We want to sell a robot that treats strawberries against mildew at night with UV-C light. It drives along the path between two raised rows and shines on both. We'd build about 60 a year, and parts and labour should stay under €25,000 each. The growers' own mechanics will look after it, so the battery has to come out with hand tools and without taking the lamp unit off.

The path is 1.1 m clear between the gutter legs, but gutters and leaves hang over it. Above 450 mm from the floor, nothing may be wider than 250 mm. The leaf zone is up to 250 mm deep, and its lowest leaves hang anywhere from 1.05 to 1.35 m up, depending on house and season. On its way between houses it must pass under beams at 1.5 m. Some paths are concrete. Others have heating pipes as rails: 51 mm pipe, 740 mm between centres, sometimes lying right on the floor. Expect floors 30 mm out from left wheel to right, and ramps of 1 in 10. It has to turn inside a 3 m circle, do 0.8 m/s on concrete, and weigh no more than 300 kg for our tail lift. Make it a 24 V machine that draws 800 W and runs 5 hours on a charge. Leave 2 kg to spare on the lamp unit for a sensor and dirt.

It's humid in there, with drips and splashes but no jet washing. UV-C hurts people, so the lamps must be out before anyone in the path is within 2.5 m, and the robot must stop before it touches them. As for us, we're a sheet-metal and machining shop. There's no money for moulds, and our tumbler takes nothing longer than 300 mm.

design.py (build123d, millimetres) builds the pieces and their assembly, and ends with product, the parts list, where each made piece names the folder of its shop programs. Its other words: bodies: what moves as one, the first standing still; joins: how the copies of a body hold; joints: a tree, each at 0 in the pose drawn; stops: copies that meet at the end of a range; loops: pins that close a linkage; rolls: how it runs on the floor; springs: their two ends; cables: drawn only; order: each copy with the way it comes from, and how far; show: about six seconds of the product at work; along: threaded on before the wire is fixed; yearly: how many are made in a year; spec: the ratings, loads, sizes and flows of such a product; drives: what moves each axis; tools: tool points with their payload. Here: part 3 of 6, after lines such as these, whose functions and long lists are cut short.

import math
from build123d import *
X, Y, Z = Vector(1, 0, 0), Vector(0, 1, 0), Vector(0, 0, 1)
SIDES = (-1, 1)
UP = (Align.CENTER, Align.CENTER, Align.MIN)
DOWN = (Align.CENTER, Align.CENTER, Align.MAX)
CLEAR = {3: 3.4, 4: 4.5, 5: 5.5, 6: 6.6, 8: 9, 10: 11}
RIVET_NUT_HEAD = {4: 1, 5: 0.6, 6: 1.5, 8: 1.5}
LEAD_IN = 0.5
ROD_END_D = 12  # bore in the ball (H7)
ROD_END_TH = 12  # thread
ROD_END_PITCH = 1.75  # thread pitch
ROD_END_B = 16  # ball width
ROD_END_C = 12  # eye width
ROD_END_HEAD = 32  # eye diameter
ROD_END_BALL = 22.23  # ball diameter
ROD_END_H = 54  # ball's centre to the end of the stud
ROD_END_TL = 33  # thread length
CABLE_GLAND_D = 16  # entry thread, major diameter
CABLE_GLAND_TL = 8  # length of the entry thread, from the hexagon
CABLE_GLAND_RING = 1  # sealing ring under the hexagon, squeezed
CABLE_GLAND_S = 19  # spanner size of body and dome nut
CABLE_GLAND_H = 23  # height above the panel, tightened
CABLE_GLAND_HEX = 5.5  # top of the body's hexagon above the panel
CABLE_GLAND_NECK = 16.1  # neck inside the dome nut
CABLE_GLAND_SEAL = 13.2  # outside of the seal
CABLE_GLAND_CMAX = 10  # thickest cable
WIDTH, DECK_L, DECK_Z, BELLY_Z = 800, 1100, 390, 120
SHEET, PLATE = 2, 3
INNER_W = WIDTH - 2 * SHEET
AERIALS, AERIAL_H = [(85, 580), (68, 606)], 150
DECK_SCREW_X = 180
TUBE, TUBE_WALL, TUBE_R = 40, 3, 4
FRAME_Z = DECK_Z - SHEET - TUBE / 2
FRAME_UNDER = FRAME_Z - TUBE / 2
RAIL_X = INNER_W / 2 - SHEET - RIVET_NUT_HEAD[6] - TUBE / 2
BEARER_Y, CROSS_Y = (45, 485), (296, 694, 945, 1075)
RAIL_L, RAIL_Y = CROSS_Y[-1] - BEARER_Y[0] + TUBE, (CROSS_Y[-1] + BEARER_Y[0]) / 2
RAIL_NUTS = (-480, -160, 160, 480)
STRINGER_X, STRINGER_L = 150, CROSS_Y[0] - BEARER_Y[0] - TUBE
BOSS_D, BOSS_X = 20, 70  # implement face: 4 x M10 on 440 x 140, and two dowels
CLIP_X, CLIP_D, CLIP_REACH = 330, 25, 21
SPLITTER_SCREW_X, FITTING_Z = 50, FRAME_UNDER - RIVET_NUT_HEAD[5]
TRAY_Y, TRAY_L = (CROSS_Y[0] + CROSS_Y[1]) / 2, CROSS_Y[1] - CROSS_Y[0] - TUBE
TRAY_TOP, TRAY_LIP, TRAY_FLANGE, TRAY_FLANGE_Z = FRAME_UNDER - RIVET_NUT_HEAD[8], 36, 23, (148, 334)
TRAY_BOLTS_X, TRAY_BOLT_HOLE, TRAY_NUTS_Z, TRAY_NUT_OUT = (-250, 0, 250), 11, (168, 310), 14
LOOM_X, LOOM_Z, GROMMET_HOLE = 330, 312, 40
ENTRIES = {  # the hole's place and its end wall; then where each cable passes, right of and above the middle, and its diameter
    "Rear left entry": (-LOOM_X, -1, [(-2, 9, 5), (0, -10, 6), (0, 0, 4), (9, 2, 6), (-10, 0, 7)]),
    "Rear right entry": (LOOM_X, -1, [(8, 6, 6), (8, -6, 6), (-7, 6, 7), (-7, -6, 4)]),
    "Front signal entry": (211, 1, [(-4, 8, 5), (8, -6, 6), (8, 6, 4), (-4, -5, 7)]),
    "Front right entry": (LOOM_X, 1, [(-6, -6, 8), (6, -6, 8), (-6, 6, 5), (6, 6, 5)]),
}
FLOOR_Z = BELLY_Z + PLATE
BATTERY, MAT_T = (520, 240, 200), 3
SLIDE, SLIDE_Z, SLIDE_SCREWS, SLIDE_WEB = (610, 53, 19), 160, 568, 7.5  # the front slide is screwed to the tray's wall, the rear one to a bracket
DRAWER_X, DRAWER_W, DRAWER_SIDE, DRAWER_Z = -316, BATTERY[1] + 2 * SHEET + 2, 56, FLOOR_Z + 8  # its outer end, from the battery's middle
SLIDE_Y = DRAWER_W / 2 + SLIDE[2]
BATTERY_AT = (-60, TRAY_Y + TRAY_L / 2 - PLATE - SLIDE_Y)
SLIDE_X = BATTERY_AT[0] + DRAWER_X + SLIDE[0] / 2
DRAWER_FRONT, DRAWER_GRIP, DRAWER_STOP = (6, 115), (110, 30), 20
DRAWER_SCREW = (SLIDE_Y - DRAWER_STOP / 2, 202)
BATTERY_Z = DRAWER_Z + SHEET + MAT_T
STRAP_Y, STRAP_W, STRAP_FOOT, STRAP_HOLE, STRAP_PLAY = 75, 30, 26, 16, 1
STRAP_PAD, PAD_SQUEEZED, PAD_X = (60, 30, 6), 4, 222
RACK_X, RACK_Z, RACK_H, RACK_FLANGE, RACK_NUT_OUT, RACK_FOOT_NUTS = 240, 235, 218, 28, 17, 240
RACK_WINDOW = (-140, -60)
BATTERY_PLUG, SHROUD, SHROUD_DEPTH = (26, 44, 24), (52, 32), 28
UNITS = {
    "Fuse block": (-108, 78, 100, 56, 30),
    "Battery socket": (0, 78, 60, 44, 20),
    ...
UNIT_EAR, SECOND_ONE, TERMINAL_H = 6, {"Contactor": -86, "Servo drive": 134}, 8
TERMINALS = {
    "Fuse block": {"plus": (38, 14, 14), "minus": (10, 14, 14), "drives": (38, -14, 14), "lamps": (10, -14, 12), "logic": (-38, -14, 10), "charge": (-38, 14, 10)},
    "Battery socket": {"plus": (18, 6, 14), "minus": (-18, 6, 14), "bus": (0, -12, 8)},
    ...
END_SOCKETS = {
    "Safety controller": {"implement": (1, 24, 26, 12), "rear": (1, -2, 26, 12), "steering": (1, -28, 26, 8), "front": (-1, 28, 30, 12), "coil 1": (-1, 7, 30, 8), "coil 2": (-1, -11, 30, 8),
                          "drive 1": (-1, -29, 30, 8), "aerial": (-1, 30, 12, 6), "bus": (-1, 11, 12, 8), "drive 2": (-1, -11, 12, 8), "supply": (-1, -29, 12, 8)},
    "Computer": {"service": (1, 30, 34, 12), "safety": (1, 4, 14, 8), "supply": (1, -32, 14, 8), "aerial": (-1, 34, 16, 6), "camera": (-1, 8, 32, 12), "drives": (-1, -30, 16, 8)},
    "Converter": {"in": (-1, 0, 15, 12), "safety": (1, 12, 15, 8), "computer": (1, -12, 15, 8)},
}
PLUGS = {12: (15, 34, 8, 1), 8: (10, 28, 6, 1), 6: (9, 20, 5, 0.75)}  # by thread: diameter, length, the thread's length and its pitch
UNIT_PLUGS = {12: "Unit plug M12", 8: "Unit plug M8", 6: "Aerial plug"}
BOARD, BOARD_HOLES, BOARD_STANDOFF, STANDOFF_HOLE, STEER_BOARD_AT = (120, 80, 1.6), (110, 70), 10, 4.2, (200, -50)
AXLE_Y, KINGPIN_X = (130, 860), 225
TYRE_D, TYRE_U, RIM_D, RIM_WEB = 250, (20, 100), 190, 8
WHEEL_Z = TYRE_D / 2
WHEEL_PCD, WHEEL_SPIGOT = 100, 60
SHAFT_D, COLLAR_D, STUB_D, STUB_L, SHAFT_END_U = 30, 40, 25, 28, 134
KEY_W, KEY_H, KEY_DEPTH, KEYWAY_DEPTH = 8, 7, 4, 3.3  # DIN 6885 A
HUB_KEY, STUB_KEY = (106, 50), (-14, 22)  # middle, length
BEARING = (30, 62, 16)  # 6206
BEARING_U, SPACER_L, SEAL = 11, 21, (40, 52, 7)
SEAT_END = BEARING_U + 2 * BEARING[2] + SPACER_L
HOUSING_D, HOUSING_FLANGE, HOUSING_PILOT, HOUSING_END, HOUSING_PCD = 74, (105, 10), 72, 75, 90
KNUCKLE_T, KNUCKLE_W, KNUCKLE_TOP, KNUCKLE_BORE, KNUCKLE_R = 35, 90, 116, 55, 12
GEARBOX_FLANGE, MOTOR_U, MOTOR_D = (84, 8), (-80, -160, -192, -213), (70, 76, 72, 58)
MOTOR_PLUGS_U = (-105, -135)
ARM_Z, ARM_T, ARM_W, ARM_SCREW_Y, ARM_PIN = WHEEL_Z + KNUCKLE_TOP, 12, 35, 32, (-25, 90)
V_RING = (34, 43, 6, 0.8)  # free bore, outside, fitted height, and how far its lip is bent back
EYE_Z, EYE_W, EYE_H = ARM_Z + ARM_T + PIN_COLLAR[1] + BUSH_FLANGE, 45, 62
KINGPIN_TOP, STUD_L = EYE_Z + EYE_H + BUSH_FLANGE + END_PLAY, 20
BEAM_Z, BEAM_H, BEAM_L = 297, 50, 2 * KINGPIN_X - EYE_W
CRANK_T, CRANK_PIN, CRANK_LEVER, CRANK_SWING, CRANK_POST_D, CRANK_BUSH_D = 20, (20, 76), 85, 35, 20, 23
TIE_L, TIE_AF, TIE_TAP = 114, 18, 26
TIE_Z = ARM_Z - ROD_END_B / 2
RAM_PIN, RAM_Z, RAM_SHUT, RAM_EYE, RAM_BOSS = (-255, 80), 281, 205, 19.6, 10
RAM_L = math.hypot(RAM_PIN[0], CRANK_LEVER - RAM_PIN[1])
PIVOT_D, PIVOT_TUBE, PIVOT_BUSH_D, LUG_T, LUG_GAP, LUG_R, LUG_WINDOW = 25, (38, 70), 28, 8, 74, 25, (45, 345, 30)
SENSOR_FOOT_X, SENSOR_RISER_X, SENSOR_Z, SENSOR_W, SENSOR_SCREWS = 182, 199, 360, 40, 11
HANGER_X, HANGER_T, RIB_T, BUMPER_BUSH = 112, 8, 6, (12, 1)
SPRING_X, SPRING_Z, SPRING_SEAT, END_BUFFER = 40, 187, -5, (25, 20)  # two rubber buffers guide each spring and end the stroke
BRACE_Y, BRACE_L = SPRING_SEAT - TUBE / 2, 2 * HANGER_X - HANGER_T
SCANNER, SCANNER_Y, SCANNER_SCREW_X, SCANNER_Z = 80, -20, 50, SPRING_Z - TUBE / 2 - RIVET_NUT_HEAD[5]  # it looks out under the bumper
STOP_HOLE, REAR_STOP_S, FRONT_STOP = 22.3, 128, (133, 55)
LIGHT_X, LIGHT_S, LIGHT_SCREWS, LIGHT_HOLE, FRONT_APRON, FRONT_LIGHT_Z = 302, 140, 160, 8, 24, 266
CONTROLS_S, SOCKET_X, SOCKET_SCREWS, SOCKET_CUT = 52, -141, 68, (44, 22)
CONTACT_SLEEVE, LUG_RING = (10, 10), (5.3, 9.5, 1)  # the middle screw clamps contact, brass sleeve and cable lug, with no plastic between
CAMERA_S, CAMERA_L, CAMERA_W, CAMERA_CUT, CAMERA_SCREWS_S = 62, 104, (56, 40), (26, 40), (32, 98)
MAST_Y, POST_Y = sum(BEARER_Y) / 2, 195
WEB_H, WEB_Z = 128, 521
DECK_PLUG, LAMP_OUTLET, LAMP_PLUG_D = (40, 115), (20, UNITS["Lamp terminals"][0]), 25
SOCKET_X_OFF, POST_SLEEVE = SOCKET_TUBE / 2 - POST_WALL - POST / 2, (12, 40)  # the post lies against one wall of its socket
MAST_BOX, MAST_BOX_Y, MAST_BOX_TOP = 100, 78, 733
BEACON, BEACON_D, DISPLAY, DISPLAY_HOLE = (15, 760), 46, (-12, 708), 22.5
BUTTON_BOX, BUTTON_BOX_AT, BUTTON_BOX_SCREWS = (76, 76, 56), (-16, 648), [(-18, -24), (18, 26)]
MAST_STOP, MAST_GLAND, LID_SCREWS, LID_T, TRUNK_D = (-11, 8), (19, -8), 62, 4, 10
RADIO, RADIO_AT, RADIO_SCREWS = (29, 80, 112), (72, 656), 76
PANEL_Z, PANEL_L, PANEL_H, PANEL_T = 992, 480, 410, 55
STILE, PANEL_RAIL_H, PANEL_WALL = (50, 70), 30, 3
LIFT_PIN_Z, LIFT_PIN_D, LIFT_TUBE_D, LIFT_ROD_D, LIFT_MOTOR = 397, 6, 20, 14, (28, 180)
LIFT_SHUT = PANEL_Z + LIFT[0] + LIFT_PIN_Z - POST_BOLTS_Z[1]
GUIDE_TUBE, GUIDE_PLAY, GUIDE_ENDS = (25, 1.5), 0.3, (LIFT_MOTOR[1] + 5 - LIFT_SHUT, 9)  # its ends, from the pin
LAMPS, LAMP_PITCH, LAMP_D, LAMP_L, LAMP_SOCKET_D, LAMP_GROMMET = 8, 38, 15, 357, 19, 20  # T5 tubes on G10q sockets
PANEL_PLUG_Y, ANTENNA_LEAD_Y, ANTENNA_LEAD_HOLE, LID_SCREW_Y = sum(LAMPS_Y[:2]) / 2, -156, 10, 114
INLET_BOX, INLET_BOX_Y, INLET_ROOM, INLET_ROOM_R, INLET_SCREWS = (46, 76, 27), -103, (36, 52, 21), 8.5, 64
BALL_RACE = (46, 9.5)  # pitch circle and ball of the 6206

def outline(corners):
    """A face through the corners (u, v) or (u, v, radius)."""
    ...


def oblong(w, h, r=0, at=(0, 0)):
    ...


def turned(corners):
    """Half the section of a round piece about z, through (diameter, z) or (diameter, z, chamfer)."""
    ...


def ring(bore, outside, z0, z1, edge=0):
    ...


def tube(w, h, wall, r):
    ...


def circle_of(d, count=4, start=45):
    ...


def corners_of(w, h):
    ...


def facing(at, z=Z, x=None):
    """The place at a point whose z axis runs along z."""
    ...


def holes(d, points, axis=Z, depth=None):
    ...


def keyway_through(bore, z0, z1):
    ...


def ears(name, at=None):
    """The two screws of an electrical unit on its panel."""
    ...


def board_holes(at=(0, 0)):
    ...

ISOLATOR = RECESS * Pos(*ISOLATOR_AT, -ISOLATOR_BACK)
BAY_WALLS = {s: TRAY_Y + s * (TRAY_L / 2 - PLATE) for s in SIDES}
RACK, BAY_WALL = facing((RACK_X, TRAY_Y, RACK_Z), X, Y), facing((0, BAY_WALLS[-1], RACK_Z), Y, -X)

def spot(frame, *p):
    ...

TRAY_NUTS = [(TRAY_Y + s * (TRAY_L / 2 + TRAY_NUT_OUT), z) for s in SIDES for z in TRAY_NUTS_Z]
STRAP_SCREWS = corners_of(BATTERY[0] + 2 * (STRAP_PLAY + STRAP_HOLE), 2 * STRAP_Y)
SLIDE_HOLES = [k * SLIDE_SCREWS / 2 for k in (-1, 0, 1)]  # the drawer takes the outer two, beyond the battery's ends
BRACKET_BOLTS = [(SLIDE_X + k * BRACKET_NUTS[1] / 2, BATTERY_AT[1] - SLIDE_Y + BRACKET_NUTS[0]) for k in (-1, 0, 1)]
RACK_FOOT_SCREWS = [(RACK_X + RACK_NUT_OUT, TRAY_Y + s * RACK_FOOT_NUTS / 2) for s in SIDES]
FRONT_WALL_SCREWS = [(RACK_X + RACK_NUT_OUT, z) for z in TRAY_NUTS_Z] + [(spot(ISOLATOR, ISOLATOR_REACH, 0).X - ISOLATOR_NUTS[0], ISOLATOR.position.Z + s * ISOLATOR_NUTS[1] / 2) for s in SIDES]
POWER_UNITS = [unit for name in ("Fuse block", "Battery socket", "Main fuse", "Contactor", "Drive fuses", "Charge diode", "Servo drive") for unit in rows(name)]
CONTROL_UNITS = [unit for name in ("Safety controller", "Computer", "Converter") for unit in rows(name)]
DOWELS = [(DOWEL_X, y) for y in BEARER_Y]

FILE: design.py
def make_bearing_outer_ring():
    """With its balls and both seals."""
    with BuildPart() as outer:
        revolve(ring(COLLAR_D + 0.2, BEARING[1], 0, BEARING[2], 0.6))
        with Locations((0, 0, BEARING[2] / 2)):
            Torus(BALL_RACE[0] / 2, BALL_RACE[1] / 2)
        for z in (0, BEARING[2] - 0.6):
            revolve(ring(COLLAR_D, 54, z, z + 0.6), mode=Mode.SUBTRACT)
    return outer.part


def make_shaft_seal():
    bore, outside, w = SEAL
    with BuildPart() as seal:
        revolve(turned([(bore + 3, w), (outside, w, 0.5), (outside, 0, 0.5), (outside - 3, 0), (outside - 3, w - 2), (bore + 5, w - 2), (bore + 5, 0.5), (bore + 3, 0.5), (bore, 2)]))
    return seal.part


def make_shaft_nut():
    with BuildPart() as nut:
        revolve(turned([(SHAFT_D, 0), (45, 0, 1), (45, 10, 2.5), (SHAFT_D, 10)]))
        with PolarLocations(22.5, 4):
            Box(4, 5, 10, align=UP, mode=Mode.SUBTRACT)  # hook spanner slots
    return nut.part

def make_v_ring():
    """It is stretched over the kingpin's collar, and its lip sweeps the eye's underside; the origin lies on that face."""
    bore, outside, high, lip = V_RING
    with BuildPart() as seal:
        revolve(turned([(bore, -high), (outside - 2, -high), (outside, 3 - high), (bore + 5, 3.4 - high), (outside, -1), (outside, lip), (outside - 2, lip), (bore, 3.6 - high)]))
    return seal.part


def make_tyre():
    with BuildPart() as tyre:
        revolve(Plane.XZ * outline([(RIM_D / 2, TYRE_U[0]), (TYRE_D / 2, TYRE_U[0], 12), (TYRE_D / 2, TYRE_U[1] - 1, 12), (RIM_D / 2, TYRE_U[1] - 1)]))
    return tyre.part


def make_rim():
    back, face = TYRE_U
    with BuildPart() as rim:
        revolve(turned([(WHEEL_SPIGOT, face - RIM_WEB, LEAD_IN), (RIM_D - 8, face - RIM_WEB, 5), (RIM_D - 8, back), (RIM_D, back), (RIM_D, face), (WHEEL_SPIGOT, face)]))
        holes(CLEAR[10], circle_of(WHEEL_PCD))
    return rim.part


def make_gearbox():
    face, (side, t) = -KNUCKLE_T / 2, GEARBOX_FLANGE
    with BuildPart() as gearbox:
        extrude(Plane.XY.offset(face) * oblong(side, side, KNUCKLE_R), -t)
        revolve(turned([(0, face + 4), (KNUCKLE_BORE - 0.05, face + 4, LEAD_IN), (KNUCKLE_BORE - 0.05, face - t), (MOTOR_D[0], face - t), (MOTOR_D[0], MOTOR_U[0], 1), (0, MOTOR_U[0])]))
        holes(COLLAR_D + 0.2, [(0, 0, 0)], Z, STUB_L + 8)
        revolve(ring(0, 50.2, -STUB_L - 8, -STUB_L - 2), mode=Mode.SUBTRACT)
        holes(CLEAR[8], [(*p, face) for p in circle_of(HOUSING_PCD)], Z, t)
    return gearbox.part


def make_gearbox_output():
    with BuildPart() as output:
        revolve(turned([(0, -STUB_L - 7.9), (50, -STUB_L - 7.9), (50, -STUB_L - 2.1), (COLLAR_D, -STUB_L - 2.1), (COLLAR_D, -0.1), (STUB_D, -0.1, LEAD_IN), (STUB_D, -STUB_L - 1), (0, -STUB_L - 1)]))
        keyway_through(STUB_D, -STUB_L - 1, 0)
    return output.part


def make_wheel_motor():
    with BuildPart() as motor:
        revolve(ring(0, MOTOR_D[1], MOTOR_U[1], MOTOR_U[0], 2))
        for u, d in zip(MOTOR_PLUGS_U, (20, 14)):
            with Locations((0, MOTOR_D[1] / 2 + 6, u)):
                Box(d + 6, d + 4, d)  # angled plugs for power with brake, and for the encoder
    return motor.part


def make_motor_brake():
    with BuildPart() as brake:
        revolve(ring(0, MOTOR_D[2], MOTOR_U[2], MOTOR_U[1], 1.5))
        with Locations((0, MOTOR_D[2] / 2 + 16, MOTOR_U[2] + 12)):
            Box(14, 38, 5)  # hand release, which latches open; it is reached over the tyre
        with Locations((0, MOTOR_D[2] / 2 + 3, MOTOR_U[2] + 21)):
            Box(20, 12, 12)  # its monitor switch, closed only while the lever is home; it is wired to the motor's power plug
    return brake.part


def make_motor_encoder():
    with BuildPart() as encoder:
        revolve(turned([(0, MOTOR_U[2]), (MOTOR_D[3], MOTOR_U[2]), (MOTOR_D[3], MOTOR_U[3], 3), (0, MOTOR_U[3])]))
    return encoder.part


RAM_MOTOR_Y, RAM_GEAR, RAM_MOTOR_END = 38, (14, 48), 125


def make_steering_actuator():
    """The origin lies on the rear pin; the rod runs along x."""
    with BuildPart() as case:
        with BuildSketch(Plane.YZ.offset(RAM_GEAR[0])):
            with Locations((RAM_MOTOR_Y / 2, 0)):
                SlotCenterToCenter(RAM_MOTOR_Y, 36)
        extrude(amount=RAM_GEAR[1] - RAM_GEAR[0])
        extrude(outline([(RAM_GEAR[0], -10), (RAM_GEAR[0], 10), (-10, 10, 10), (-10, -10, 10)]), RAM_EYE / 2, both=True)
        revolve(Rot(0, 90, 0) * turned([(20.2, RAM_GEAR[1]), (30, RAM_GEAR[1]), (30, RAM_SHUT - 32), (32, RAM_SHUT - 32), (32, RAM_SHUT - 20, 1), (20.2, RAM_SHUT - 20)]), Axis.X)
        revolve(Pos(0, RAM_MOTOR_Y) * Rot(0, 90, 0) * turned([(0, RAM_GEAR[1]), (34, RAM_GEAR[1]), (34, RAM_MOTOR_END, 3), (0, RAM_MOTOR_END)]), Axis((0, RAM_MOTOR_Y, 0), X))
        holes(10.05, [(0, 0, 0)])
    return case.part


def make_steering_actuator_rod():
    """The origin lies on its pin."""
    with BuildPart() as rod:
        revolve(Rot(0, 90, 0) * ring(0, 20, RAM_GEAR[1] + 2 - RAM_SHUT, 12, 1), Axis.X)
        with Locations(*[(0, 0, s * (RAM_EYE / 2 + 1)) for s in SIDES]):
            Box(24, 20, 2, mode=Mode.SUBTRACT)
        holes(10.05, [(0, 0, 0)])
    return rod.part


def make_angle_sensor():
    with BuildPart() as sensor:
        extrude(oblong(14, SENSOR_W, 6), 3)
        revolve(turned([(0, -2.6), (11.8, -2.6), (11.8, 0), (22, 0), (22, 8, 1), (0, 8)]))
        holes(CLEAR[3], [(0, s * (SENSOR_W / 2 - 5)) for s in SIDES])
    return sensor.part


def make_buffer(d, high, stud, length):
    with BuildPart() as buffer:
        revolve(turned([(0, length), (stud, length, 0.6), (stud, 0), (d, 0), (d, -high), (0, -high)]))
    return buffer.part


def slide_section(play):
    """The moving member, across the slide from the fixed member's back; the middle member, the balls and the stops are left out"""
    (length, high, t), back = SLIDE, SLIDE_WEB + 0.5 - play
    side = [(back, high / 2 - 3 + play), (back + 5 + 2 * play, high / 2 - 3 + play), (back + 5 + 2 * play, high / 2 - 7 + play), (t, high / 2 - 7 + play)]
    return Plane.YZ * outline(side + [(u, -v) for u, v in side[::-1]])


def make_drawer_slide():
    length, high, t = SLIDE
    with BuildPart() as fixed:
        extrude(Plane.YZ * oblong(t - 3, high, 2, ((t - 3) / 2, 0)), length / 2, both=True)
        extrude(slide_section(0.05), length, both=True, mode=Mode.SUBTRACT)
        holes(6, [(x, 0, 0) for x in SLIDE_HOLES], Y)
    return fixed.part


def make_drawer_slide_runner():
    with BuildPart() as moving:
        extrude(slide_section(0), SLIDE[0] / 2, both=True)
        holes(6, [(x, 0, 0) for x in SLIDE_HOLES[::2]], Y)
    return moving.part


def make_lift_actuator():
    """Motor and gears lie in line under the tube of the screw and its end switches; the origin lies on the lower pin."""
    (d, motor), top = LIFT_MOTOR, LIFT_SHUT - 12
    with BuildPart() as case:
        revolve(turned([(0, -10), (20, -10, 1), (20, 12), (d, 12, 1), (d, motor, 1), (LIFT_TUBE_D, motor), (LIFT_TUBE_D, top, 1), (LIFT_ROD_D + 0.1, top), (LIFT_ROD_D + 0.1, motor), (0, motor)]))
        holes(POST_SLEEVE[0] + 0.1, [(0, 0, 0)], X)
    return case.part


def make_lift_actuator_rod():
    """The origin lies on the upper pin."""
    with BuildPart() as rod:
        revolve(ring(0, LIFT_ROD_D, GUIDE_ENDS[0], 7, 1))
        holes(LIFT_PIN_D + 0.1, [(0, 0, 0)], X)
    return rod.part


# ---------------------------------------------------------------- bought electrical units


def make_battery():
    u, v = UNITS["Battery socket"][:2]
    with BuildPart() as battery:
        extrude(oblong(*BATTERY[:2], 10), BATTERY[2])
        fillet(battery.edges().group_by(Axis.Z)[-1], 3)
        extrude(Plane.XY.offset(BATTERY[2] - 45) * tube(BATTERY[0] + 2, BATTERY[1] + 2, 2, 11), 1.5, mode=Mode.SUBTRACT)  # seam of the lid
        extrude(Plane.YZ.offset(BATTERY[0] / 2) * oblong(*BATTERY_PLUG[1:], 3, (TRAY_Y + u - BATTERY_AT[1], RACK_Z + v - BATTERY_Z)), BATTERY_PLUG[0])  # its plug
        chamfer(battery.edges().group_by(Axis.X)[-1], 2)
    return battery.part


def make_unit(name, fins=0):
    """A boxed unit with two ears, and its sockets on its face or in its ends."""
    length, height, depth = UNITS[name][2:]
    with BuildPart() as unit:
        extrude(oblong(length, height, 3), depth)
        extrude(oblong(length + 4 * UNIT_EAR, 18, 4), 3)
        holes(CLEAR[4], ears(name, (0, 0)))
        for k in range(fins):
            for s in SIDES:
                extrude(oblong(4, 6, at=((k - (fins - 1) / 2) * 9, s * height / 2)), depth, mode=Mode.SUBTRACT)
        for u, v, d in TERMINALS.get(name, {}).values():
            with Locations((u, v, depth)):
                Cylinder(d / 2, TERMINAL_H, align=UP)
        for end, v, w, d in END_SOCKETS.get(name, {}).values():
            holes(d, [(end * length / 2, v, w)], end * X, PLUGS[d][2] + 1)
    return unit.part


def make_battery_socket():
    """Its floating shroud reaches back through the panel, and takes the battery's plug as the drawer goes home."""
    depth, w, h = BATTERY_PLUG
    floor = BATTERY_AT[0] + BATTERY[0] / 2 + depth - RACK_X
    with BuildPart() as socket:
        add(make_unit("Battery socket"))
        extrude(oblong(*SHROUD, 3), -SHROUD_DEPTH)
        extrude(Plane.XY.offset(floor) * oblong(w + 1, h + 1, 3), -SHROUD_DEPTH, mode=Mode.SUBTRACT)
        chamfer(socket.faces().sort_by(Axis.Z)[0].inner_wires()[0].edges(), 2)
    return socket.part


# Its ports stand to either side of the rear axle's pivot pin; y runs outward
SPLITTER_PORTS = {"light 1": (-36, 9), "buttons": (-18, 9), "stop": (18, 9), "light 2": (36, 9), "switch 1": (-36, -9), "scanner": (-18, -9), "spare": (18, -9), "switch 2": (36, -9)}
SPLITTER_L, SPLITTER_H, SPLITTER_TRUNK, M12_PLUG = 89, 24, (11, -14), PLUGS[12][:3]


def make_splitter():
    """It hangs under the frame's end tube, its M12 sockets downward."""
    with BuildPart() as box:
        extrude(oblong(SPLITTER_L, 36, 3), -SPLITTER_H)
        extrude(oblong(2 * SPLITTER_SCREW_X + 14, 16, 4), -4)
        holes(CLEAR[5], [(s * SPLITTER_SCREW_X, 0) for s in SIDES])
        holes(12, [(*p, -SPLITTER_H) for p in SPLITTER_PORTS.values()], Z, M12_PLUG[2] + 1)
        with Locations(facing((SPLITTER_L / 2, *SPLITTER_TRUNK), X)):
            Cylinder(5.5, 2, align=UP)
    return box.part


def make_plug(size):
    d, length, thread, pitch = PLUGS[size]
    with BuildPart() as plug:
        revolve(turned([(0, -thread), (size, -thread, 0.6), (size, 0), (d, 0, 0.5), (d, 0.3 * length), (d - 2, 0.3 * length), (d - 2, 0.7 * length), (0.55 * d, length), (0, length)]))
    return plug.part


def make_splitter_cap():
    d, length, thread = M12_PLUG
    with BuildPart() as cap:
        revolve(turned([(0, -thread), (12, -thread, 0.6), (12, 0), (d, 0), (d, 5, 0.5), (0, 5)]))
    return cap.part


SCANNER_SOCKET = (-SCANNER / 2, 24, -22)


def make_scanner():
    """It hangs by two ears, its window lowest; the origin lies between them."""
    ahead = SCANNER_Y - BRACE_Y
    with BuildPart() as scanner:
        extrude(oblong(SCANNER, SCANNER, 8, (0, ahead)), -SCANNER * 0.55)
        revolve(Pos(0, ahead) * turned([(0, -SCANNER * 0.55), (74, -SCANNER * 0.55), (60, 6 - SCANNER), (66, 6 - SCANNER), (66, -SCANNER, 2), (0, -SCANNER)]), Axis((0, ahead, 0), Z))
        extrude(oblong(2 * SCANNER_SCREW_X + 16, 20, 4), -4)
        holes(CLEAR[5], [(s * SCANNER_SCREW_X, 0) for s in SIDES])
        with Locations(facing(SCANNER_SOCKET, -X)):
            Cylinder(6, TERMINAL_H, align=UP)
    return scanner.part


def make_grommet(hole, bore, outside, barb, lip, wall=PLATE):
    with BuildPart() as grommet:
        revolve(turned([(bore, lip), (outside, lip, 0.8), (outside, 0), (hole, 0), (hole, -wall), (barb, -wall), (barb, -wall - 0.6), (hole - 1, -wall - lip), (bore, -wall - lip)]))
    return grommet.part


def make_cable_entry(name):
    """A rubber membrane that grips each cable pushed through it."""
    x, wall, cables = ENTRIES[name]
    with BuildPart() as entry:
        add(make_grommet(GROMMET_HOLE, 0, 47, 43.5, 2.2))
        for u, v, d in cables:
            holes(d, [(-wall * u, v)])
    return entry.part


def make_loom_clip():
    """A rubber-lined P-clip that hangs under z = 0, its loop along y."""
    with BuildPart() as clip:
        with BuildSketch(Plane.XZ):
            with Locations((0, -CLIP_D / 2 - 2.5)):
                Circle(CLIP_D / 2 + 2.5)
            with Locations((-(CLIP_REACH + 7) / 2, -1)):
                Rectangle(CLIP_REACH + 7, 2)
            with Locations((0, -CLIP_D / 2 - 2.5)):
                Circle(CLIP_D / 2, mode=Mode.SUBTRACT)
        extrude(amount=7.5, both=True)
        holes(CLEAR[5], [(-CLIP_REACH, 0, 0)], Z, 3)
    return clip.part


STOP_DEPTH, BUTTON_DEPTH, SOCKET_DEPTH = 45, 26, 16


def make_stop_body(collar):
    with BuildPart() as body:
        revolve(turned([(0, -17), (20, -17, 0.8), (20, -14.5), (19, -14.5), (19, -13), (22, -13), (22, 0), (collar, 0), (collar, 4), (29.5, 11), (18.3, 11), (18.3, 5), (0, 5)]))
    return body.part


def make_stop_head(d):
    with BuildPart() as head:
        revolve(Plane.XZ * outline([(0, 10), (9, 10), (9, 17), (d / 2, 17, 1), (d / 2, 30, 7), (0, 30)]))
    return head.part


def make_stop_contacts():
    with BuildPart() as contacts:
        extrude(Plane.XY.offset(-17.2) * oblong(29.5, 29.5, 2), -3)
        extrude(Plane.XY.offset(-19) * oblong(20, 30), -STOP_DEPTH + 19)
        revolve(turned([(20.2, -17.2), (22.4, -17.2), (22.4, -13), (20.4, -13), (19.2, -14), (19.2, -14.45), (20.2, -14.45)]))  # the catch
    return contacts.part


def make_push_button():
    with BuildPart() as button:
        revolve(turned([(0, -BUTTON_DEPTH), (14, -BUTTON_DEPTH), (14, -15), (16, -15), (16, 0), (18, 0), (18, 2, 0.8), (13, 2), (13, 1.2), (12, 1.2), (12, 2.3), (0, 2.3)]))
    return button.part


def make_key_switch():
    with BuildPart() as switch:
        revolve(turned([(0, -BUTTON_DEPTH), (14, -BUTTON_DEPTH), (14, -15), (16, -15), (16, 0), (18, 0), (18, 2, 0.8), (11, 2), (11, 4, 0.5), (0, 4)]))
        extrude(Plane.XY.offset(4) * oblong(7, 1.5), -8, mode=Mode.SUBTRACT)  # way for the key
    return switch.part


LUG_BARREL, LUG_SLEEVE = (5.6, 7.5, 6.2), (6.7, 8.3, 13.5)  # diameter, distance from the stud, length


def make_cable_lug():
    (bore, outside, t), (d, start, length) = LUG_RING, LUG_BARREL
    with BuildPart() as lug:
        Cylinder(outside / 2, t, align=UP)
        extrude(oblong(start + 0.6, 0.85 * d, at=((start + 0.6) / 2, 0)), t)
        holes(bore, [(0, 0)])
        with BuildSketch(Plane.YZ.offset(start)):
            with Locations((0, d / 2)):
                Circle(d / 2)
                Circle(d / 2 - t, mode=Mode.SUBTRACT)
        extrude(amount=length)
    return lug.part


def make_cable_lug_sleeve():
    d, start, length = LUG_SLEEVE
    with BuildPart() as sleeve:
        with BuildSketch(Plane.YZ.offset(start)):
            with Locations((0, LUG_BARREL[0] / 2)):
                Circle(d / 2)
                Circle(LUG_BARREL[0] / 2 + 0.03, mode=Mode.SUBTRACT)
        extrude(amount=length)
    return sleeve.part


def make_service_socket():
    with BuildPart() as socket:
        with BuildSketch():
            SlotOverall(SOCKET_SCREWS + 17, 19)
        extrude(amount=2.5)
        extrude(oblong(56, 30, 11), 6)
        extrude(Plane.XY.offset(6) * oblong(50, 24, 9), 3)  # its tethered cap
        extrude(oblong(SOCKET_CUT[0] - 1, SOCKET_CUT[1] - 1, 4), -18)
        holes(CLEAR[4], [(s * SOCKET_SCREWS / 2, 0) for s in SIDES])
    return socket.part


def make_light_bar():
    with BuildPart() as bar:
        with BuildSketch():
            SlotOverall(LIGHT_SCREWS + 18, 18)
        extrude(amount=4)
        Cylinder(LIGHT_HOLE / 2 - 0.3, 5, align=DOWN)
        holes(CLEAR[4], [(s * LIGHT_SCREWS / 2, 0) for s in SIDES])
    return bar.part


def make_light_lens():
    """One half of the bar, with a dome over each of its six LEDs."""
    with BuildPart() as lens:
        extrude(Plane.XY.offset(4) * oblong(72, 12, 3, (36.5, 0)), 3)
        with Locations(*[(9 + 11 * k, 0, 7) for k in range(6)]):
            Cone(4.5, 2.5, 2, align=UP)
    return lens.part


def make_camera():
    (top, low), half = CAMERA_W, CAMERA_L / 2
    with BuildPart() as camera:
        extrude(outline([(-top / 2, half + 6, 4), (-low / 2, 6 - half, 4), (low / 2, 6 - half, 4), (top / 2, half + 6, 4)]), 3)
        extrude(oblong(CAMERA_CUT[0] - 1, CAMERA_CUT[1] - 1, 3), -22)
        revolve(ring(0, 18, 2, 3), mode=Mode.SUBTRACT)
        holes(CLEAR[4], [(0, CAMERA_S - s) for s in CAMERA_SCREWS_S])
    return camera.part


def make_bumper_switch():
    with BuildPart() as switch:
        revolve(ring(0, 12, -40, 0, LEAD_IN))
    return switch.part


def make_aerial():
    with BuildPart() as aerial:
        revolve(turned([(0, -10), (6, -10), (6, 0), (11, 0), (11, 24), (8, 30), (7, AERIAL_H, 1.5), (0, AERIAL_H)]))
    return aerial.part


def make_isolator():
    with BuildPart() as isolator:
        revolve(turned([(0, 12), (22, 12, 1), (22, -SHEET), (42, -SHEET), (42, -44, 2), (0, -44)]))
        extrude(Plane.XY.offset(12) * oblong(4, 12), -6, mode=Mode.SUBTRACT)  # way for the key
        with Locations(*[(-22, s * 11, -32) for s in SIDES]):
            Box(12, 14, 14)  # studs
    return isolator.part


def make_round_socket(d, depth):
    """The groove in its nose takes the plug's push-pull lock."""
    with BuildPart() as socket:
        revolve(turned([(0, -depth), (d, -depth), (d, 0), (d + 8, 0), (d + 8, 3), (d - 1, 3), (d - 1, 7), (d, 7), (d, 10, 1), (0, 10)]))
    return socket.part


PLUG_Z, PLUG_NOSE, LAMP_PLUG_L, LAMP_OUTLET_DEPTH, COUPLER = 26, 30, 56, 10, (14, 8)


def plug_collar(d):
    return [(0, 10), (d + 0.2, 10), (d + 0.2, 6.95), (d - 0.8, 6.95), (d - 0.8, 6), (d + 0.4, 4), (d + 7, 4, 1), (d + 7, 16), (d + 3, 16)]


def make_deck_plug():
    with BuildPart() as plug:
        revolve(turned([*plug_collar(22), (25, PLUG_Z + 11, 3), (0, PLUG_Z + 11)]))
        with Locations(facing((0, 0, PLUG_Z), -Y)):
            Cylinder(9.5, PLUG_NOSE, align=UP)
    return plug.part


def make_lamp_plug():
    with BuildPart() as plug:
        revolve(turned([*plug_collar(LAMP_PLUG_D), (LAMP_PLUG_D + 3, LAMP_PLUG_L - 14), (22, LAMP_PLUG_L - 12), (22, LAMP_PLUG_L, 2), (0, LAMP_PLUG_L)]))
    return plug.part


def make_coax_coupler():
    front, rear = COUPLER
    with BuildPart() as coupler:
        revolve(turned([(0, -rear), (6, -rear), (6, 0), (11, 0), (11, 2), (9, 2), (9, front, 1), (0, front)]))
    return coupler.part


FEED_THROUGH = (9, 22)


def make_button_box():
    w, h, depth = BUTTON_BOX
    with BuildPart() as box:
        extrude(oblong(w, h, 5), depth - LID_T)
        with BuildSketch(Plane.XY.offset(3)):
            RectangleRounded(w - 5, h - 5, 2)
            with Locations(*corners_of(w - 12, h - 12)):
                RectangleRounded(11, 11, 3, mode=Mode.SUBTRACT)
        extrude(amount=depth, mode=Mode.SUBTRACT)
        holes(4, [(*p, depth - LID_T) for p in corners_of(LID_SCREWS, LID_SCREWS)], Z, 10)
        holes(CLEAR[4], BUTTON_BOX_SCREWS)
        extrude(oblong(16, 32, 2, (MAST_GLAND[0], 0)), FEED_THROUGH[0])  # feed-through terminal
        with Locations(MAST_GLAND):
            Cylinder(7.8, FEED_THROUGH[1], align=DOWN)
    return box.part


def make_button_box_lid():
    with BuildPart() as lid:
        extrude(oblong(*BUTTON_BOX[:2], 5), LID_T)
        holes(CLEAR[4], corners_of(LID_SCREWS, LID_SCREWS))
        holes(STOP_HOLE, [MAST_STOP])
        holes(16, [MAST_GLAND])
    return lid.part


def make_display():
    with BuildPart() as display:
        extrude(oblong(70, 36, 3), 7)
        extrude(Plane.XY.offset(7) * oblong(60, 26, 1), -0.8, mode=Mode.SUBTRACT)
        Cylinder(11, 9, align=DOWN)
    return display.part


def make_beacon():
    with BuildPart() as beacon:
        revolve(Plane.XZ * outline([(0, -8), (11, -8), (11, 0), (BEACON_D / 2, 0), (BEACON_D / 2, 5), (BEACON_D / 2 - 3, 5), (BEACON_D / 2 - 3, 13, 7), (0, 13)]))
    return beacon.part


RADIO_SOCKET = (RADIO[1] / 2, 44, RADIO[0] / 2)


def make_radio():
    """z stands on the mast box's side, and x runs along the robot."""
    depth, length, height = RADIO
    with BuildPart() as radio:
        extrude(oblong(length, height, 2), depth)
        holes(CLEAR[4], [(0, s * RADIO_SCREWS / 2) for s in SIDES])
        holes(4, [(-length / 2, s * RADIO_SCREWS / 2, depth / 2) for s in SIDES], X, 10)
        with Locations(facing(RADIO_SOCKET, X)):
            Cylinder(4.5, TERMINAL_H, align=UP)  # the antenna's socket
    return radio.part


def make_lamp_socket():
    with BuildPart() as socket:
        revolve(turned([(0, -SOCKET_DEPTH), (16, -SOCKET_DEPTH), (16, -8), (LAMP_SOCKET_D + 0.8, -PANEL_WALL - 0.6), (LAMP_SOCKET_D + 0.8, -PANEL_WALL - 0.1), (LAMP_SOCKET_D - 0.2, -PANEL_WALL - 0.1), (LAMP_SOCKET_D - 0.2, 0), (24, 0), (24, 2), (0, 2)]))
        holes(2.4, [(*p, 2) for p in corners_of(7.9, 6.3)], Z, 8)
    return socket.part


def make_lamp():
    with BuildPart() as lamp:
        revolve(Plane.XZ * outline([(0, 0), (9, 0), (9, 18), (LAMP_D / 2, 18), (LAMP_D / 2, LAMP_L, 4), (0, LAMP_L)]))
        with Locations(*corners_of(7.9, 6.3)):
            Cylinder(1.2, 7, align=DOWN)
    return lamp.part


def make_lamp_boot():
    """It is 3% under size, so that it grips the glass, the lamp's cap and the socket's flange; it stands on the rail."""
    flange, cap, glass = (round(0.97 * d, 1) for d in (24, 18, LAMP_D))
    with BuildPart() as boot:
        revolve(turned([(flange, 0), (27, 0), (27, 3), (21, 6), (21, 21), (LAMP_D + 2, 24), (glass, 24), (glass, 20), (cap, 20), (cap, 2), (flange, 2)]))
    return boot.part


def make_antenna():
    with BuildPart() as antenna:
        revolve(Plane.XZ * outline([(0, -8), (6, -8), (6, 0), (22, 0), (22, 13, 6), (0, 13)]))
    return antenna.part


# ---------------------------------------------------------------- catalogue units


def make_rod_end_body():
    with BuildPart() as body:
        with Locations(Location((0, 0, 0), (90, 0, 0))):
            Cylinder(ROD_END_HEAD / 2, ROD_END_C)
        fillet(body.edges().filter_by(GeomType.CIRCLE), ROD_END_C * 0.15)
        with BuildSketch(Plane.XZ):  # half of the neck and stud, turned about z
            with BuildLine():
                Polyline((0, -ROD_END_BALL / 4 - ROD_END_HEAD / 4), (ROD_END_TH * 0.58, -ROD_END_BALL / 4 - ROD_END_HEAD / 4), (ROD_END_TH * 0.56, -ROD_END_HEAD / 2 - ROD_END_PITCH), (ROD_END_TH / 2, ROD_END_TL - ROD_END_H), (ROD_END_TH / 2, ROD_END_PITCH - ROD_END_H), (ROD_END_TH / 2 - ROD_END_PITCH * 0.7, -ROD_END_H), (0, -ROD_END_H), close=True)
            make_face()
        revolve(axis=Axis.Z)
        with Locations(Location((0, ROD_END_C / 2, 0), (90, 0, 0)), Location((0, -ROD_END_C / 2, 0), (90, 0, 0))):
            Cylinder(ROD_END_BALL * 0.35 + ROD_END_HEAD * 0.15, ROD_END_C * 0.1, mode=Mode.SUBTRACT)  # the race lies a little below the eye's faces
        Sphere(ROD_END_BALL / 2 + 0.03, mode=Mode.SUBTRACT)
    return body.part


def make_rod_end_ball():
    with BuildPart() as ball:
        Sphere(ROD_END_BALL / 2)
        Box(ROD_END_BALL, ROD_END_B, ROD_END_BALL, mode=Mode.INTERSECT)
        with Locations(Location((0, 0, 0), (90, 0, 0))):
            Cylinder(ROD_END_D / 2, ROD_END_B, mode=Mode.SUBTRACT)
    return ball.part


def cable_gland_helper(s, z, h):
    with BuildPart() as hexagon:
        with Locations((0, 0, z)):
            Cylinder(0.578 * s, h, align=(Align.CENTER, Align.CENTER, Align.MIN))
        chamfer(hexagon.faces().sort_by(Axis.Z)[-1].edges(), 0.05 * s)
        with BuildSketch(Plane.XY.offset(z)):
            RegularPolygon(s / 2, 6, major_radius=False)
        extrude(amount=h, mode=Mode.INTERSECT)
    return hexagon.part


def make_cable_gland_body():
    r, top, end = CABLE_GLAND_D / 2, 0.66 * CABLE_GLAND_H, CABLE_GLAND_RING - CABLE_GLAND_TL
    with BuildPart() as body:
        add(cable_gland_helper(CABLE_GLAND_S, CABLE_GLAND_RING, CABLE_GLAND_HEX - CABLE_GLAND_RING))
        with BuildSketch(Plane.XZ):  # entry thread below, neck for the dome nut above
            Polygon((0, end), (r - 0.7, end), (r, end + 0.7), (r, CABLE_GLAND_RING + 0.5), (CABLE_GLAND_NECK / 2, CABLE_GLAND_RING + 0.5), (CABLE_GLAND_NECK / 2, top), (0, top), align=None)
        revolve(axis=Axis.Z)
        with BuildSketch(Plane.XZ):  # cable bore, and the pocket of the seal
            Polygon((0, -CABLE_GLAND_TL - 1), (CABLE_GLAND_CMAX / 2 + 0.4, -CABLE_GLAND_TL - 1), (CABLE_GLAND_CMAX / 2 + 0.4, CABLE_GLAND_HEX), (CABLE_GLAND_SEAL / 2, CABLE_GLAND_HEX), (CABLE_GLAND_SEAL / 2, top + 1), (0, top + 1), align=None)
        revolve(axis=Axis.Z, mode=Mode.SUBTRACT)
    return body.part


def make_cable_gland_seal():
    with BuildPart() as seal:
        with BuildSketch(Plane.XZ):
            Polygon((CABLE_GLAND_CMAX / 2, CABLE_GLAND_HEX), (CABLE_GLAND_SEAL / 2 - 0.05, CABLE_GLAND_HEX), (CABLE_GLAND_SEAL / 2 - 0.05, 0.7 * CABLE_GLAND_H), (CABLE_GLAND_CMAX / 2 + 0.6, 0.93 * CABLE_GLAND_H), (CABLE_GLAND_CMAX / 2, 0.93 * CABLE_GLAND_H), align=None)
        revolve(axis=Axis.Z)
        with BuildSketch():  # the sealing ring under the hexagon
            Circle(CABLE_GLAND_S / 2)
            Circle(CABLE_GLAND_D / 2 + 0.1, mode=Mode.SUBTRACT)
        extrude(amount=CABLE_GLAND_RING)
    return seal.part


def make_cable_gland_dome_nut():
    low, mouth = CABLE_GLAND_HEX + 1, CABLE_GLAND_CMAX / 2 + 0.7
    with BuildPart() as nut:
        add(cable_gland_helper(CABLE_GLAND_S, low, 0.64 * CABLE_GLAND_H - low))
        with BuildSketch(Plane.XZ):  # the rounded dome
            with BuildLine():
                Polyline((0, low), (0.48 * CABLE_GLAND_S, low), (0.48 * CABLE_GLAND_S, 0.7 * CABLE_GLAND_H))
                RadiusArc((0.48 * CABLE_GLAND_S, 0.7 * CABLE_GLAND_H), (mouth + 0.5, CABLE_GLAND_H), -0.42 * CABLE_GLAND_S)
                Polyline((mouth + 0.5, CABLE_GLAND_H), (0, CABLE_GLAND_H), (0, low))
            make_face()
        revolve(axis=Axis.Z)
        with BuildSketch(Plane.XZ):  # thread, then the cone that squeezes the seal
            Polygon((0, low - 1), (CABLE_GLAND_NECK / 2 + 0.05, low - 1), (CABLE_GLAND_NECK / 2 + 0.05, 0.67 * CABLE_GLAND_H), (CABLE_GLAND_SEAL / 2, 0.7 * CABLE_GLAND_H + 0.1), (mouth, 0.93 * CABLE_GLAND_H), (mouth, CABLE_GLAND_H + 1), (0, CABLE_GLAND_H + 1), align=None)
        revolve(axis=Axis.Z, mode=Mode.SUBTRACT)
    return nut.part


# ---------------------------------------------------------------- where each copy sits, and the order in which they go together

PLACES, BODIES, JOINS = {}, {"carrier": []}, []
JOINTS, LOOPS, STOPS, SPRINGS, DRIVES, WHEELS, CABLES = [], [], [], [], [], [], []


def numbers(v):
    return [round(c, 3) + 0.0 for c in Vector(v)]


class Station:
    """A sub-assembly. It places copies in its own frame and keeps their steps; moves lead from a copy's place outward."""

    def __init__(self, name, frame=Location(), body="carrier", steps=None):
        self.name, self.frame, self.body, self.steps = name, frame, body, [] if steps is None else steps

    def on(self, frame=Location(), body=None):
        """The same steps, seen from another frame or for another body."""
        return Station(self.name, self.frame * frame, body or self.body, self.steps)

    def group(self, name, frame=Location(), body=None):
        return Station(name, self.frame * frame, body or self.body)

    def point(self, *p):
        return spot(self.frame, *p)

    def way(self, v):
        return self.point(Vector(v)) - self.frame.position

    def place(self, piece, at=Location(), body=None):
        PLACES.setdefault(piece, []).append(self.frame * at)
        name = f"{piece}-{len(PLACES[piece])}"
        BODIES.setdefault(body or self.body, []).append(name)
        return name

    def put(self, names, *moves):
        ways = [self.way(m) for m in moves]
        how = {"path": [numbers(w) for w in ways]} if len(ways) > 1 else {"from": numbers(ways[0].normalized()), "travel": round(ways[0].length)} if ways else {}
        self.steps.append({"put": names, **how})
        return names

    def fit(self, piece, at=Location(), *moves, body=None, **joins):
        return self.fit_all(piece, [at], *moves, body=body, **joins)[0]

    def fit_all(self, piece, places, *moves, body=None, **joins):
        names = self.put([self.place(piece, at, body) for at in places], *moves)
        JOINS.extend([name, other, how] for name in names for how, others in joins.items() for other in ([others] if isinstance(others, str) else others))
        return names

    def fasten(self, piece, points, axis, travel=40, *moves, body=None, **joins):
        """Screws, nuts or bushes that go in against their axis."""
        return self.fit_all(piece, [facing(p, axis) for p in points], Vector(axis).normalized() * travel, *moves, body=body, **joins)

    def take(self, other, *moves):
        self.steps.append({"group": other.name, "steps": other.steps})
        self.put(["@" + other.name], *moves)

    def joint(self, name, kind, on, moves, at, axis, **more):
        JOINTS.append({"name": name, "type": kind, "on": on, "moves": moves, "at": numbers(self.point(at)), "axis": numbers(self.way(axis)), **more})

    def loop(self, first, second, at, axis=Z):
        LOOPS.append({"between": [first, second], "at": numbers(self.point(at)), "axis": numbers(self.way(axis))})


AXLES = {"rear": Pos(0, AXLE_Y[0]), "front": Pos(0, AXLE_Y[1]) * Rot(0, 0, 180)}  # y points to the robot's middle
ENDS = {"rear": Pos(0, BEARER_Y[0]) * Rot(0, 0, 180), "front": Pos(0, CROSS_Y[-1])}  # y points outward
WEB = facing((0, MAST_Y, WEB_Z), X, Y)
PANEL, PANEL_OUTLET = Pos(0, MAST_Y, PANEL_Z), facing((0, PANEL_PLUG_Y, -PLATE - INLET_BOX[2]), -Z)
BUTTON_BOX_FACE = facing((BUTTON_BOX_AT[0], MAST_BOX_Y - MAST_BOX / 2 - RIVET_NUT_HEAD[4], BUTTON_BOX_AT[1]), -Y)
RADIO_FACE = facing((MAST_BOX / 2 + RIVET_NUT_HEAD[4], *RADIO_AT), X, Y)
ALONG = Plane.YZ.location  # for plates that stand along the robot


def wheel_frame(s):
    return facing((s * KINGPIN_X, 0, WHEEL_Z), s * X, s * Y)


def corner(end, s):
    """Left and right as the robot drives forward."""
    return f"{end} {'right' if (s > 0) == (end == 'rear') else 'left'}"


SIDE_CLIPS, CROSS_CLIPS_X, SPLITTER_SCREWS_X = [(-1, BEARER_Y[0]), (1, BEARER_Y[0]), (1, CROSS_Y[2])], [DECK_SCREW_X, -SPLITTER_SCREW_X], [s * SPLITTER_SCREW_X for s in SIDES]
FITTING_NUTS = [(s * (CLIP_X - CLIP_REACH), y) for s, y in SIDE_CLIPS] + [(x, CROSS_Y[2]) for x in CROSS_CLIPS_X] + [(x, y) for y in (BEARER_Y[0], CROSS_Y[3]) for x in SPLITTER_SCREWS_X]

def build_frame(robot):
    """MIG welded in a jig."""
    first = robot.fit("Side rail", Pos(RAIL_X, RAIL_Y, FRAME_Z))
    bearers = robot.fit_all("Bearer", [Pos(0, y, FRAME_Z) for y in BEARER_Y], 60 * Z, weld=first)
    members = robot.fit_all("Cross member", [Pos(0, y, FRAME_Z) for y in CROSS_Y], 60 * Z, weld=first)
    rails = [first, robot.fit("Side rail", Pos(-RAIL_X, RAIL_Y, FRAME_Z) * Rot(0, 0, 180), -60 * X, weld=bearers + members)]
    for bearer, y in zip(bearers, BEARER_Y):
        robot.fit_all("Implement boss", [Pos(s * BOSS_X, y, FRAME_Z) for s in SIDES], 60 * Z, weld=bearer)
    parts = {}
    for end, bay, outer in (("rear", [bearers[0], members[0]], bearers[0]), ("front", members[1:3], members[3])):
        axle, nose = robot.on(AXLES[end]), robot.on(ENDS[end])
        stringers = axle.fit_all("Stringer", [Pos(s * STRINGER_X, 0, FRAME_Z) for s in SIDES], 60 * Z, weld=bay)
        lugs = axle.fit_all("Axle lug", [facing((0, s * (LUG_GAP + LUG_T) / 2, BEAM_Z), -Y) for s in SIDES], -130 * Z, weld=stringers)
        hangers = nose.fit_all("Bumper hanger", [Pos(s * HANGER_X, 0) * ALONG for s in SIDES], -240 * Z, weld=outer)
        parts[end] = stringers, lugs, hangers, nose.fit("Bumper brace", Pos(0, BRACE_Y, SPRING_Z), -60 * Z, weld=hangers)
    for s, rail in zip((1, -1), rails):
        robot.fasten("Rivet nut M6", [(s * (RAIL_X + TUBE / 2), RAIL_Y + y, FRAME_Z) for y in RAIL_NUTS], s * X, crimp=rail)
    for end, (stringers, lugs, hangers, brace) in parts.items():
        for s, stringer in zip(SIDES, stringers):
            robot.on(AXLES[end]).fasten("Rivet nut M8", [(s * STRINGER_X, 0, FRAME_UNDER)], -Z, crimp=stringer)
        robot.on(ENDS[end]).fasten("Rivet nut M6", [(s * SPRING_X, SPRING_SEAT, SPRING_Z) for s in SIDES], Y, 80, crimp=brace)
        robot.on(ENDS[end]).fasten("Rivet nut M5", [(s * SCANNER_SCREW_X, BRACE_Y, SPRING_Z - TUBE / 2) for s in SIDES], -Z, crimp=brace)
    tubes = dict(zip(BEARER_Y + CROSS_Y, bearers + members))
    for x, y in FITTING_NUTS:
        robot.fasten("Rivet nut M5", [(x, y, FRAME_UNDER)], -Z, 200, crimp=tubes[y])
    for y in CROSS_Y[:2]:
        robot.fasten("Rivet nut M8", [(x, y, FRAME_UNDER) for x in TRAY_BOLTS_X], -Z, 200, crimp=tubes[y])
    for x, y in DOWELS:
        robot.fit("Mast dowel", Pos(x, y, FRAME_UNDER), 60 * Z, press=tubes[y])
    robot.fasten("Lug grommet", [(LUG_WINDOW[0], AXLE_Y[0] + LUG_GAP / 2 + LUG_T, LUG_WINDOW[1])], Y, 30, 100 * Z, snap=parts["rear"][1][1])
    return {end: hangers for end, (stringers, lugs, hangers, brace) in parts.items()}


def clinch_units(panel, plate, units):
    panel.fasten("Clinch nut M4", [(*p, -PLATE) for name, at in units for p in ears(name, at)], -Z, press=plate)


def mount_units(panel, units, *moves):
    for name, at in units:
        panel.fit(name, Pos(*at), 80 * Z, *moves)
        panel.fasten("Button screw M4x8", [(*p, 3) for p in ears(name, at)], Z, 70, *moves)


def clinch_standoffs(panel, plate, at):
    panel.fit_all("Standoff M3x10", [Pos(*p, -PLATE) for p in board_holes(at)], -50 * Z, press=plate)


def mount_board(panel, at, *moves):
    panel.fit("Axis board", Pos(*at, BOARD_STANDOFF - PLATE), 60 * Z, *moves)
    panel.fasten("Button screw M3x6", [(*p, BOARD_STANDOFF - PLATE + BOARD[2]) for p in board_holes(at)], Z, 60, *moves)


def drawer_stop_at(s):
    return Pos(BATTERY_AT[0] + DRAWER_X + DRAWER_STOP / 2, BATTERY_AT[1] + s * DRAWER_SCREW[0], DRAWER_SCREW[1])


def build_bay(robot):
    bay = robot.group("battery bay")
    tray = bay.fit("Battery tray", Pos(0, TRAY_Y, BELLY_Z))
    for s in SIDES:
        bay.fasten("Clinch nut M6", [(s * (INNER_W / 2 - PLATE), y, z) for y, z in TRAY_NUTS], -s * X, 10, press=tray)
    wall = bay.on(BAY_WALL)
    clinch_units(wall, tray, CONTROL_UNITS)
    clinch_standoffs(wall, tray, STEER_BOARD_AT)
    bay.fit("Drawer stop", drawer_stop_at(1), -40 * Y, 200 * Z, weld=tray)
    mount_board(wall, STEER_BOARD_AT, 260 * Y)
    mount_units(wall, CONTROL_UNITS, 260 * Y)
    for name, at in CONTROL_UNITS:
        for end, v, w, d in sorted(END_SOCKETS[name].values(), key=lambda place: place[2]):  # those nearest the wall first
            wall.on(Pos(*at)).fasten(UNIT_PLUGS[d], [(end * UNITS[name][2] / 2, v, w)], end * X, PLUGS[d][2] + 4, 80 * Z, 260 * Y)
    for name, (x, s, cables) in ENTRIES.items():
        bay.fit(name, facing((x, TRAY_Y + s * TRAY_L / 2, LOOM_Z), s * Y, -s * X), s * 50 * Y, snap=tray)
    rack = bay.group("power panel", RACK)
    panel = rack.fit("Power panel")
    rack.fasten("Clinch nut M6", [(BAY_WALLS[1] - PLATE - TRAY_Y, z - RACK_Z, RACK_NUT_OUT) for z in TRAY_NUTS_Z], -X, 10, 40 * Z, press=panel)
    rack.fasten("Clinch nut M6", [(y - TRAY_Y, FLOOR_Z + PLATE - RACK_Z, RACK_NUT_OUT) for x, y in RACK_FOOT_SCREWS], Y, 10, 40 * Z, press=panel)
    rack.fasten("Loom grommet", [(*RACK_WINDOW, 0)], Z, snap=panel)
    clinch_units(rack, panel, POWER_UNITS)
    mount_units(rack, POWER_UNITS)
    bay.take(rack, 300 * Z)
    bay.fasten("Button screw M6x12", [(*p, BELLY_Z) for p in RACK_FOOT_SCREWS], -Z)
    switch = bay.group("isolator")
    bracket = switch.fit("Isolator bracket", ISOLATOR)
    switch.fasten("Clinch nut M6", [(x, BAY_WALLS[1] - SHEET, z) for x, z in FRONT_WALL_SCREWS[2:]], -Y, 80, press=bracket)
    switch.on(ISOLATOR).fit("Isolator", Location(), -60 * Z)
    switch.on(ISOLATOR).fasten("Panel nut M22", [(0, 0, 0)], Z, 60)
    bay.take(switch, 100 * X)
    bay.fasten("Button screw M6x12", [(x, BAY_WALLS[1] + PLATE, z) for x, z in FRONT_WALL_SCREWS], Y, 50)
    robot.take(bay, -400 * Z)
    points = [(x, y) for x in TRAY_BOLTS_X for y in CROSS_Y[:2]]
    robot.fasten("Washer M8", [(*p, TRAY_TOP - PLATE) for p in points], -Z, 360)
    robot.fasten("Cap screw M8x25", [(*p, TRAY_TOP - PLATE - 1.6) for p in points], -Z, 380)


def build_drawer(robot):
    drawer = robot.group("battery drawer", Pos(*BATTERY_AT, DRAWER_Z))
    pan = drawer.fit("Drawer")
    drawer.fasten("Clinch nut M6", [(*p, 0) for p in STRAP_SCREWS], -Z, press=pan)
    drawer.fit("Drawer front", facing((DRAWER_X, 0, 0), -X, -Y), -40 * X, weld=pan)
    slides = {s: Pos(SLIDE_X - BATTERY_AT[0], s * SLIDE_Y, SLIDE_Z - DRAWER_Z) * Rot(0, 0, 90 + s * 90) for s in SIDES}
    for slide in map(drawer.on, slides.values()):
        slide.put([slide.place("Drawer slide"), slide.place("Drawer slide runner")], -40 * Y)
        slide.fasten("Button screw M6x10", [(x, SLIDE[2] + SHEET, 0) for x in SLIDE_HOLES[::2]], Y, 20, 80 * Z)
    support = robot.group("slide bracket")
    bracket = support.fit("Slide bracket", Pos(SLIDE_X, BATTERY_AT[1] - SLIDE_Y, FLOOR_Z))
    support.fasten("Clinch nut M6", [(*p, FLOOR_Z + PLATE) for p in BRACKET_BOLTS], Z, 100, press=bracket)
    support.fit("Drawer stop", drawer_stop_at(-1), 40 * Y, weld=bracket)
    drawer.take(support, -60 * Y)
    drawer.on(slides[-1]).fasten("Button screw M6x10", [(x, -PLATE, 0) for x in SLIDE_HOLES], -Y)
    drawer.fit("Battery mat", Pos(0, 0, SHEET), 120 * Z, glue=pan)
    drawer.fit("Battery", Pos(0, 0, SHEET + MAT_T), 120 * Z)
    for s in SIDES:
        strap = drawer.group(f"{'front' if s > 0 else 'rear'} strap", Pos(0, s * STRAP_Y, SHEET))
        band = strap.fit("Battery strap")
        strap.fit_all("Strap pad", [Pos(e * PAD_X, 0, MAT_T + BATTERY[2] + PAD_SQUEEZED - STRAP_PAD[2]) for e in SIDES], -220 * Z, glue=band)
        drawer.take(strap, 240 * Z)
    drawer.fasten("Cap screw M6x10", [(*p, 2 * SHEET) for p in STRAP_SCREWS], Z, 240)
    robot.take(drawer, -700 * X)
    robot.fasten("Button screw M6x10", [(*p, BELLY_Z) for p in BRACKET_BOLTS], -Z)
    robot.fasten("Button screw M6x10", [(SLIDE_X + x, BAY_WALLS[1] + PLATE, SLIDE_Z) for x in SLIDE_HOLES], Y, 20, -100 * Z)
    robot.fasten("Cap screw M8x20", [(BATTERY_AT[0] + DRAWER_X - DRAWER_FRONT[0], BATTERY_AT[1] + s * DRAWER_SCREW[0], DRAWER_SCREW[1]) for s in SIDES], -X, 90)


def build_knuckle(axle, end, s):
    name, half = corner(end, s), KNUCKLE_T / 2
    wheel, driven = f"{name} wheel", end == "front"
    knuckle = axle.group(f"{name} knuckle", wheel_frame(s), f"{name} knuckle")
    upright = knuckle.fit("Knuckle")
    flat = knuckle.on(wheel_frame(s).inverse() * Pos(s * KINGPIN_X, 0, ARM_Z))
    flat.fit("Steering arm", Pos(0, 0, ARM_T / 2) * Rot(0, 90 - s * 90, 0), 40 * Z)
    pin = flat.fit("Kingpin", Location(), 80 * Z, press=upright)
    flat.fasten("Cap screw M8x25", [(0, e * ARM_SCREW_Y, ARM_T) for e in SIDES], Z, 120)
    flat.fit("V-ring", Pos(0, 0, EYE_Z - ARM_Z), 100 * Z, press=pin)
    hub = knuckle.group(f"{name} hub")
    housing = hub.fit("Hub housing")
    hub.fit("Shaft seal", Pos(0, 0, SEAT_END + 1), -80 * Z, press=housing)
    inner_rings = []
    for u in (SEAT_END - BEARING[2], BEARING_U):
        rings = hub.put([hub.place("Bearing outer ring", Pos(0, 0, u)), hub.place("Bearing inner ring", Pos(0, 0, u), wheel)], -80 * Z)
        JOINS.append([rings[0], housing, "press"])
        inner_rings.append(rings[1])
        if u > BEARING_U:
            hub.fit("Outer spacer", Pos(0, 0, u - SPACER_L), -60 * Z)
            hub.fit("Inner spacer", Pos(0, 0, u - SPACER_L), -60 * Z, body=wheel)
    hub.fit("Drive shaft" if driven else "Idler shaft", Location(), 130 * Z, body=wheel, press=inner_rings)
    hub.fit("Shaft nut", Pos(0, 0, BEARING_U - 10), -60 * Z, body=wheel)
    hub.fit("Hub key", facing((SHAFT_D / 2 - KEY_DEPTH, 0, HUB_KEY[0]), X, Z), 70 * X, body=wheel)
    if driven:
        hub.fit("Gearbox key", facing((STUB_D / 2 - KEY_DEPTH, 0, STUB_KEY[0]), X, Z), 70 * X, body=wheel)
    knuckle.take(hub, 80 * Z)
    knuckle.fasten("Cap screw M8x25", [(*p, half + HOUSING_FLANGE[1]) for p in circle_of(HOUSING_PCD)], Z, 140)
    if driven:
        unit = knuckle.put([knuckle.place(piece) for piece in ("Gearbox", "Wheel motor", "Motor brake", "Motor encoder")] + [knuckle.place("Gearbox output", body=wheel)], -60 * Z)
        knuckle.fasten("Cap screw M8x20", [(*p, -half - GEARBOX_FLANGE[1]) for p in circle_of(HOUSING_PCD)], -Z, 220)
        DRIVES.append({"joint": wheel, "by": [unit[0], unit[-1]], "rated": 35, "peak": 70, "speed": 450, "brake": True})
    else:
        knuckle.fit("Knuckle cap", Pos(0, 0, -half - PLATE), -30 * Z)
        knuckle.fasten("Button screw M8x12", [(*p, -half - PLATE) for p in circle_of(HOUSING_PCD)], -Z)
    axle.take(knuckle, -320 * Z)
    axle.fasten("Large washer M12", [(s * KINGPIN_X, 0, KINGPIN_TOP)], Z, 80, body=knuckle.body)
    axle.fasten("Lock nut M12", [(s * KINGPIN_X, 0, KINGPIN_TOP + 3)], Z, 80, body=knuckle.body)
    axle.joint(f"{name} kingpin", "hinge", axle.body, knuckle.body, (s * KINGPIN_X, 0, EYE_Z), Z)
    JOINTS.append({"name": wheel, "type": "hinge", "on": knuckle.body, "moves": wheel, "at": numbers(knuckle.point(0, 0, sum(TYRE_U) / 2)), "axis": [-1, 0, 0]})


def build_tie_rod(axle, end, s):
    name, crank = f"{corner(end, s)} tie rod", f"{end} crank"
    pins = Vector(s * CRANK_PIN[0], CRANK_PIN[1], TIE_Z), Vector(s * (KINGPIN_X + ARM_PIN[0]), ARM_PIN[1], TIE_Z)
    carried, half = (crank, f"{corner(end, s)} knuckle"), (pins[1] - pins[0]).length / 2
    rod = axle.group(name, facing((pins[0] + pins[1]) / 2, Z, pins[1] - pins[0]), name)
    rod.fit("Tie rod", Rot(0, 90, 0))
    for e, body in zip(SIDES, carried):
        at = facing((e * half, 0, 0), e * X, Y)
        tip = rod.group(f"{name} end {'in' if e < 0 else 'out'}")
        tip.put([tip.place("Rod end eye", at), tip.place("Rod end ball", at, body)])
        tip.fit("Jam nut M12", facing((e * TIE_L / 2, 0, 0), e * X), -e * 40 * X)
        rod.take(tip, e * 40 * X)
    axle.take(rod, -200 * Z)
    for pin, body in zip(pins, carried):
        axle.fasten("Washer M12", [pin - Z * (ROD_END_B / 2)], -Z, 160, body=body)
        axle.fasten("Hex bolt M12x30", [pin - Z * (ROD_END_B / 2 + 2.5)], -Z, 160, body=body)
    axle.joint(name, "hinge", crank, name, pins[0], Z)
    axle.loop(name, carried[1], pins[1])


def ram_length(swing):
    a = math.radians(swing)
    return math.hypot(CRANK_LEVER * math.sin(a) - RAM_PIN[0], CRANK_LEVER * math.cos(a) - RAM_PIN[1])


RAM_WAY = Vector(-RAM_PIN[0], CRANK_LEVER - RAM_PIN[1]).normalized()
RAM = facing((*RAM_PIN, RAM_Z), Z, RAM_WAY)
STEER = [round(ram_length(s * CRANK_SWING) - RAM_L, 1) for s in SIDES]
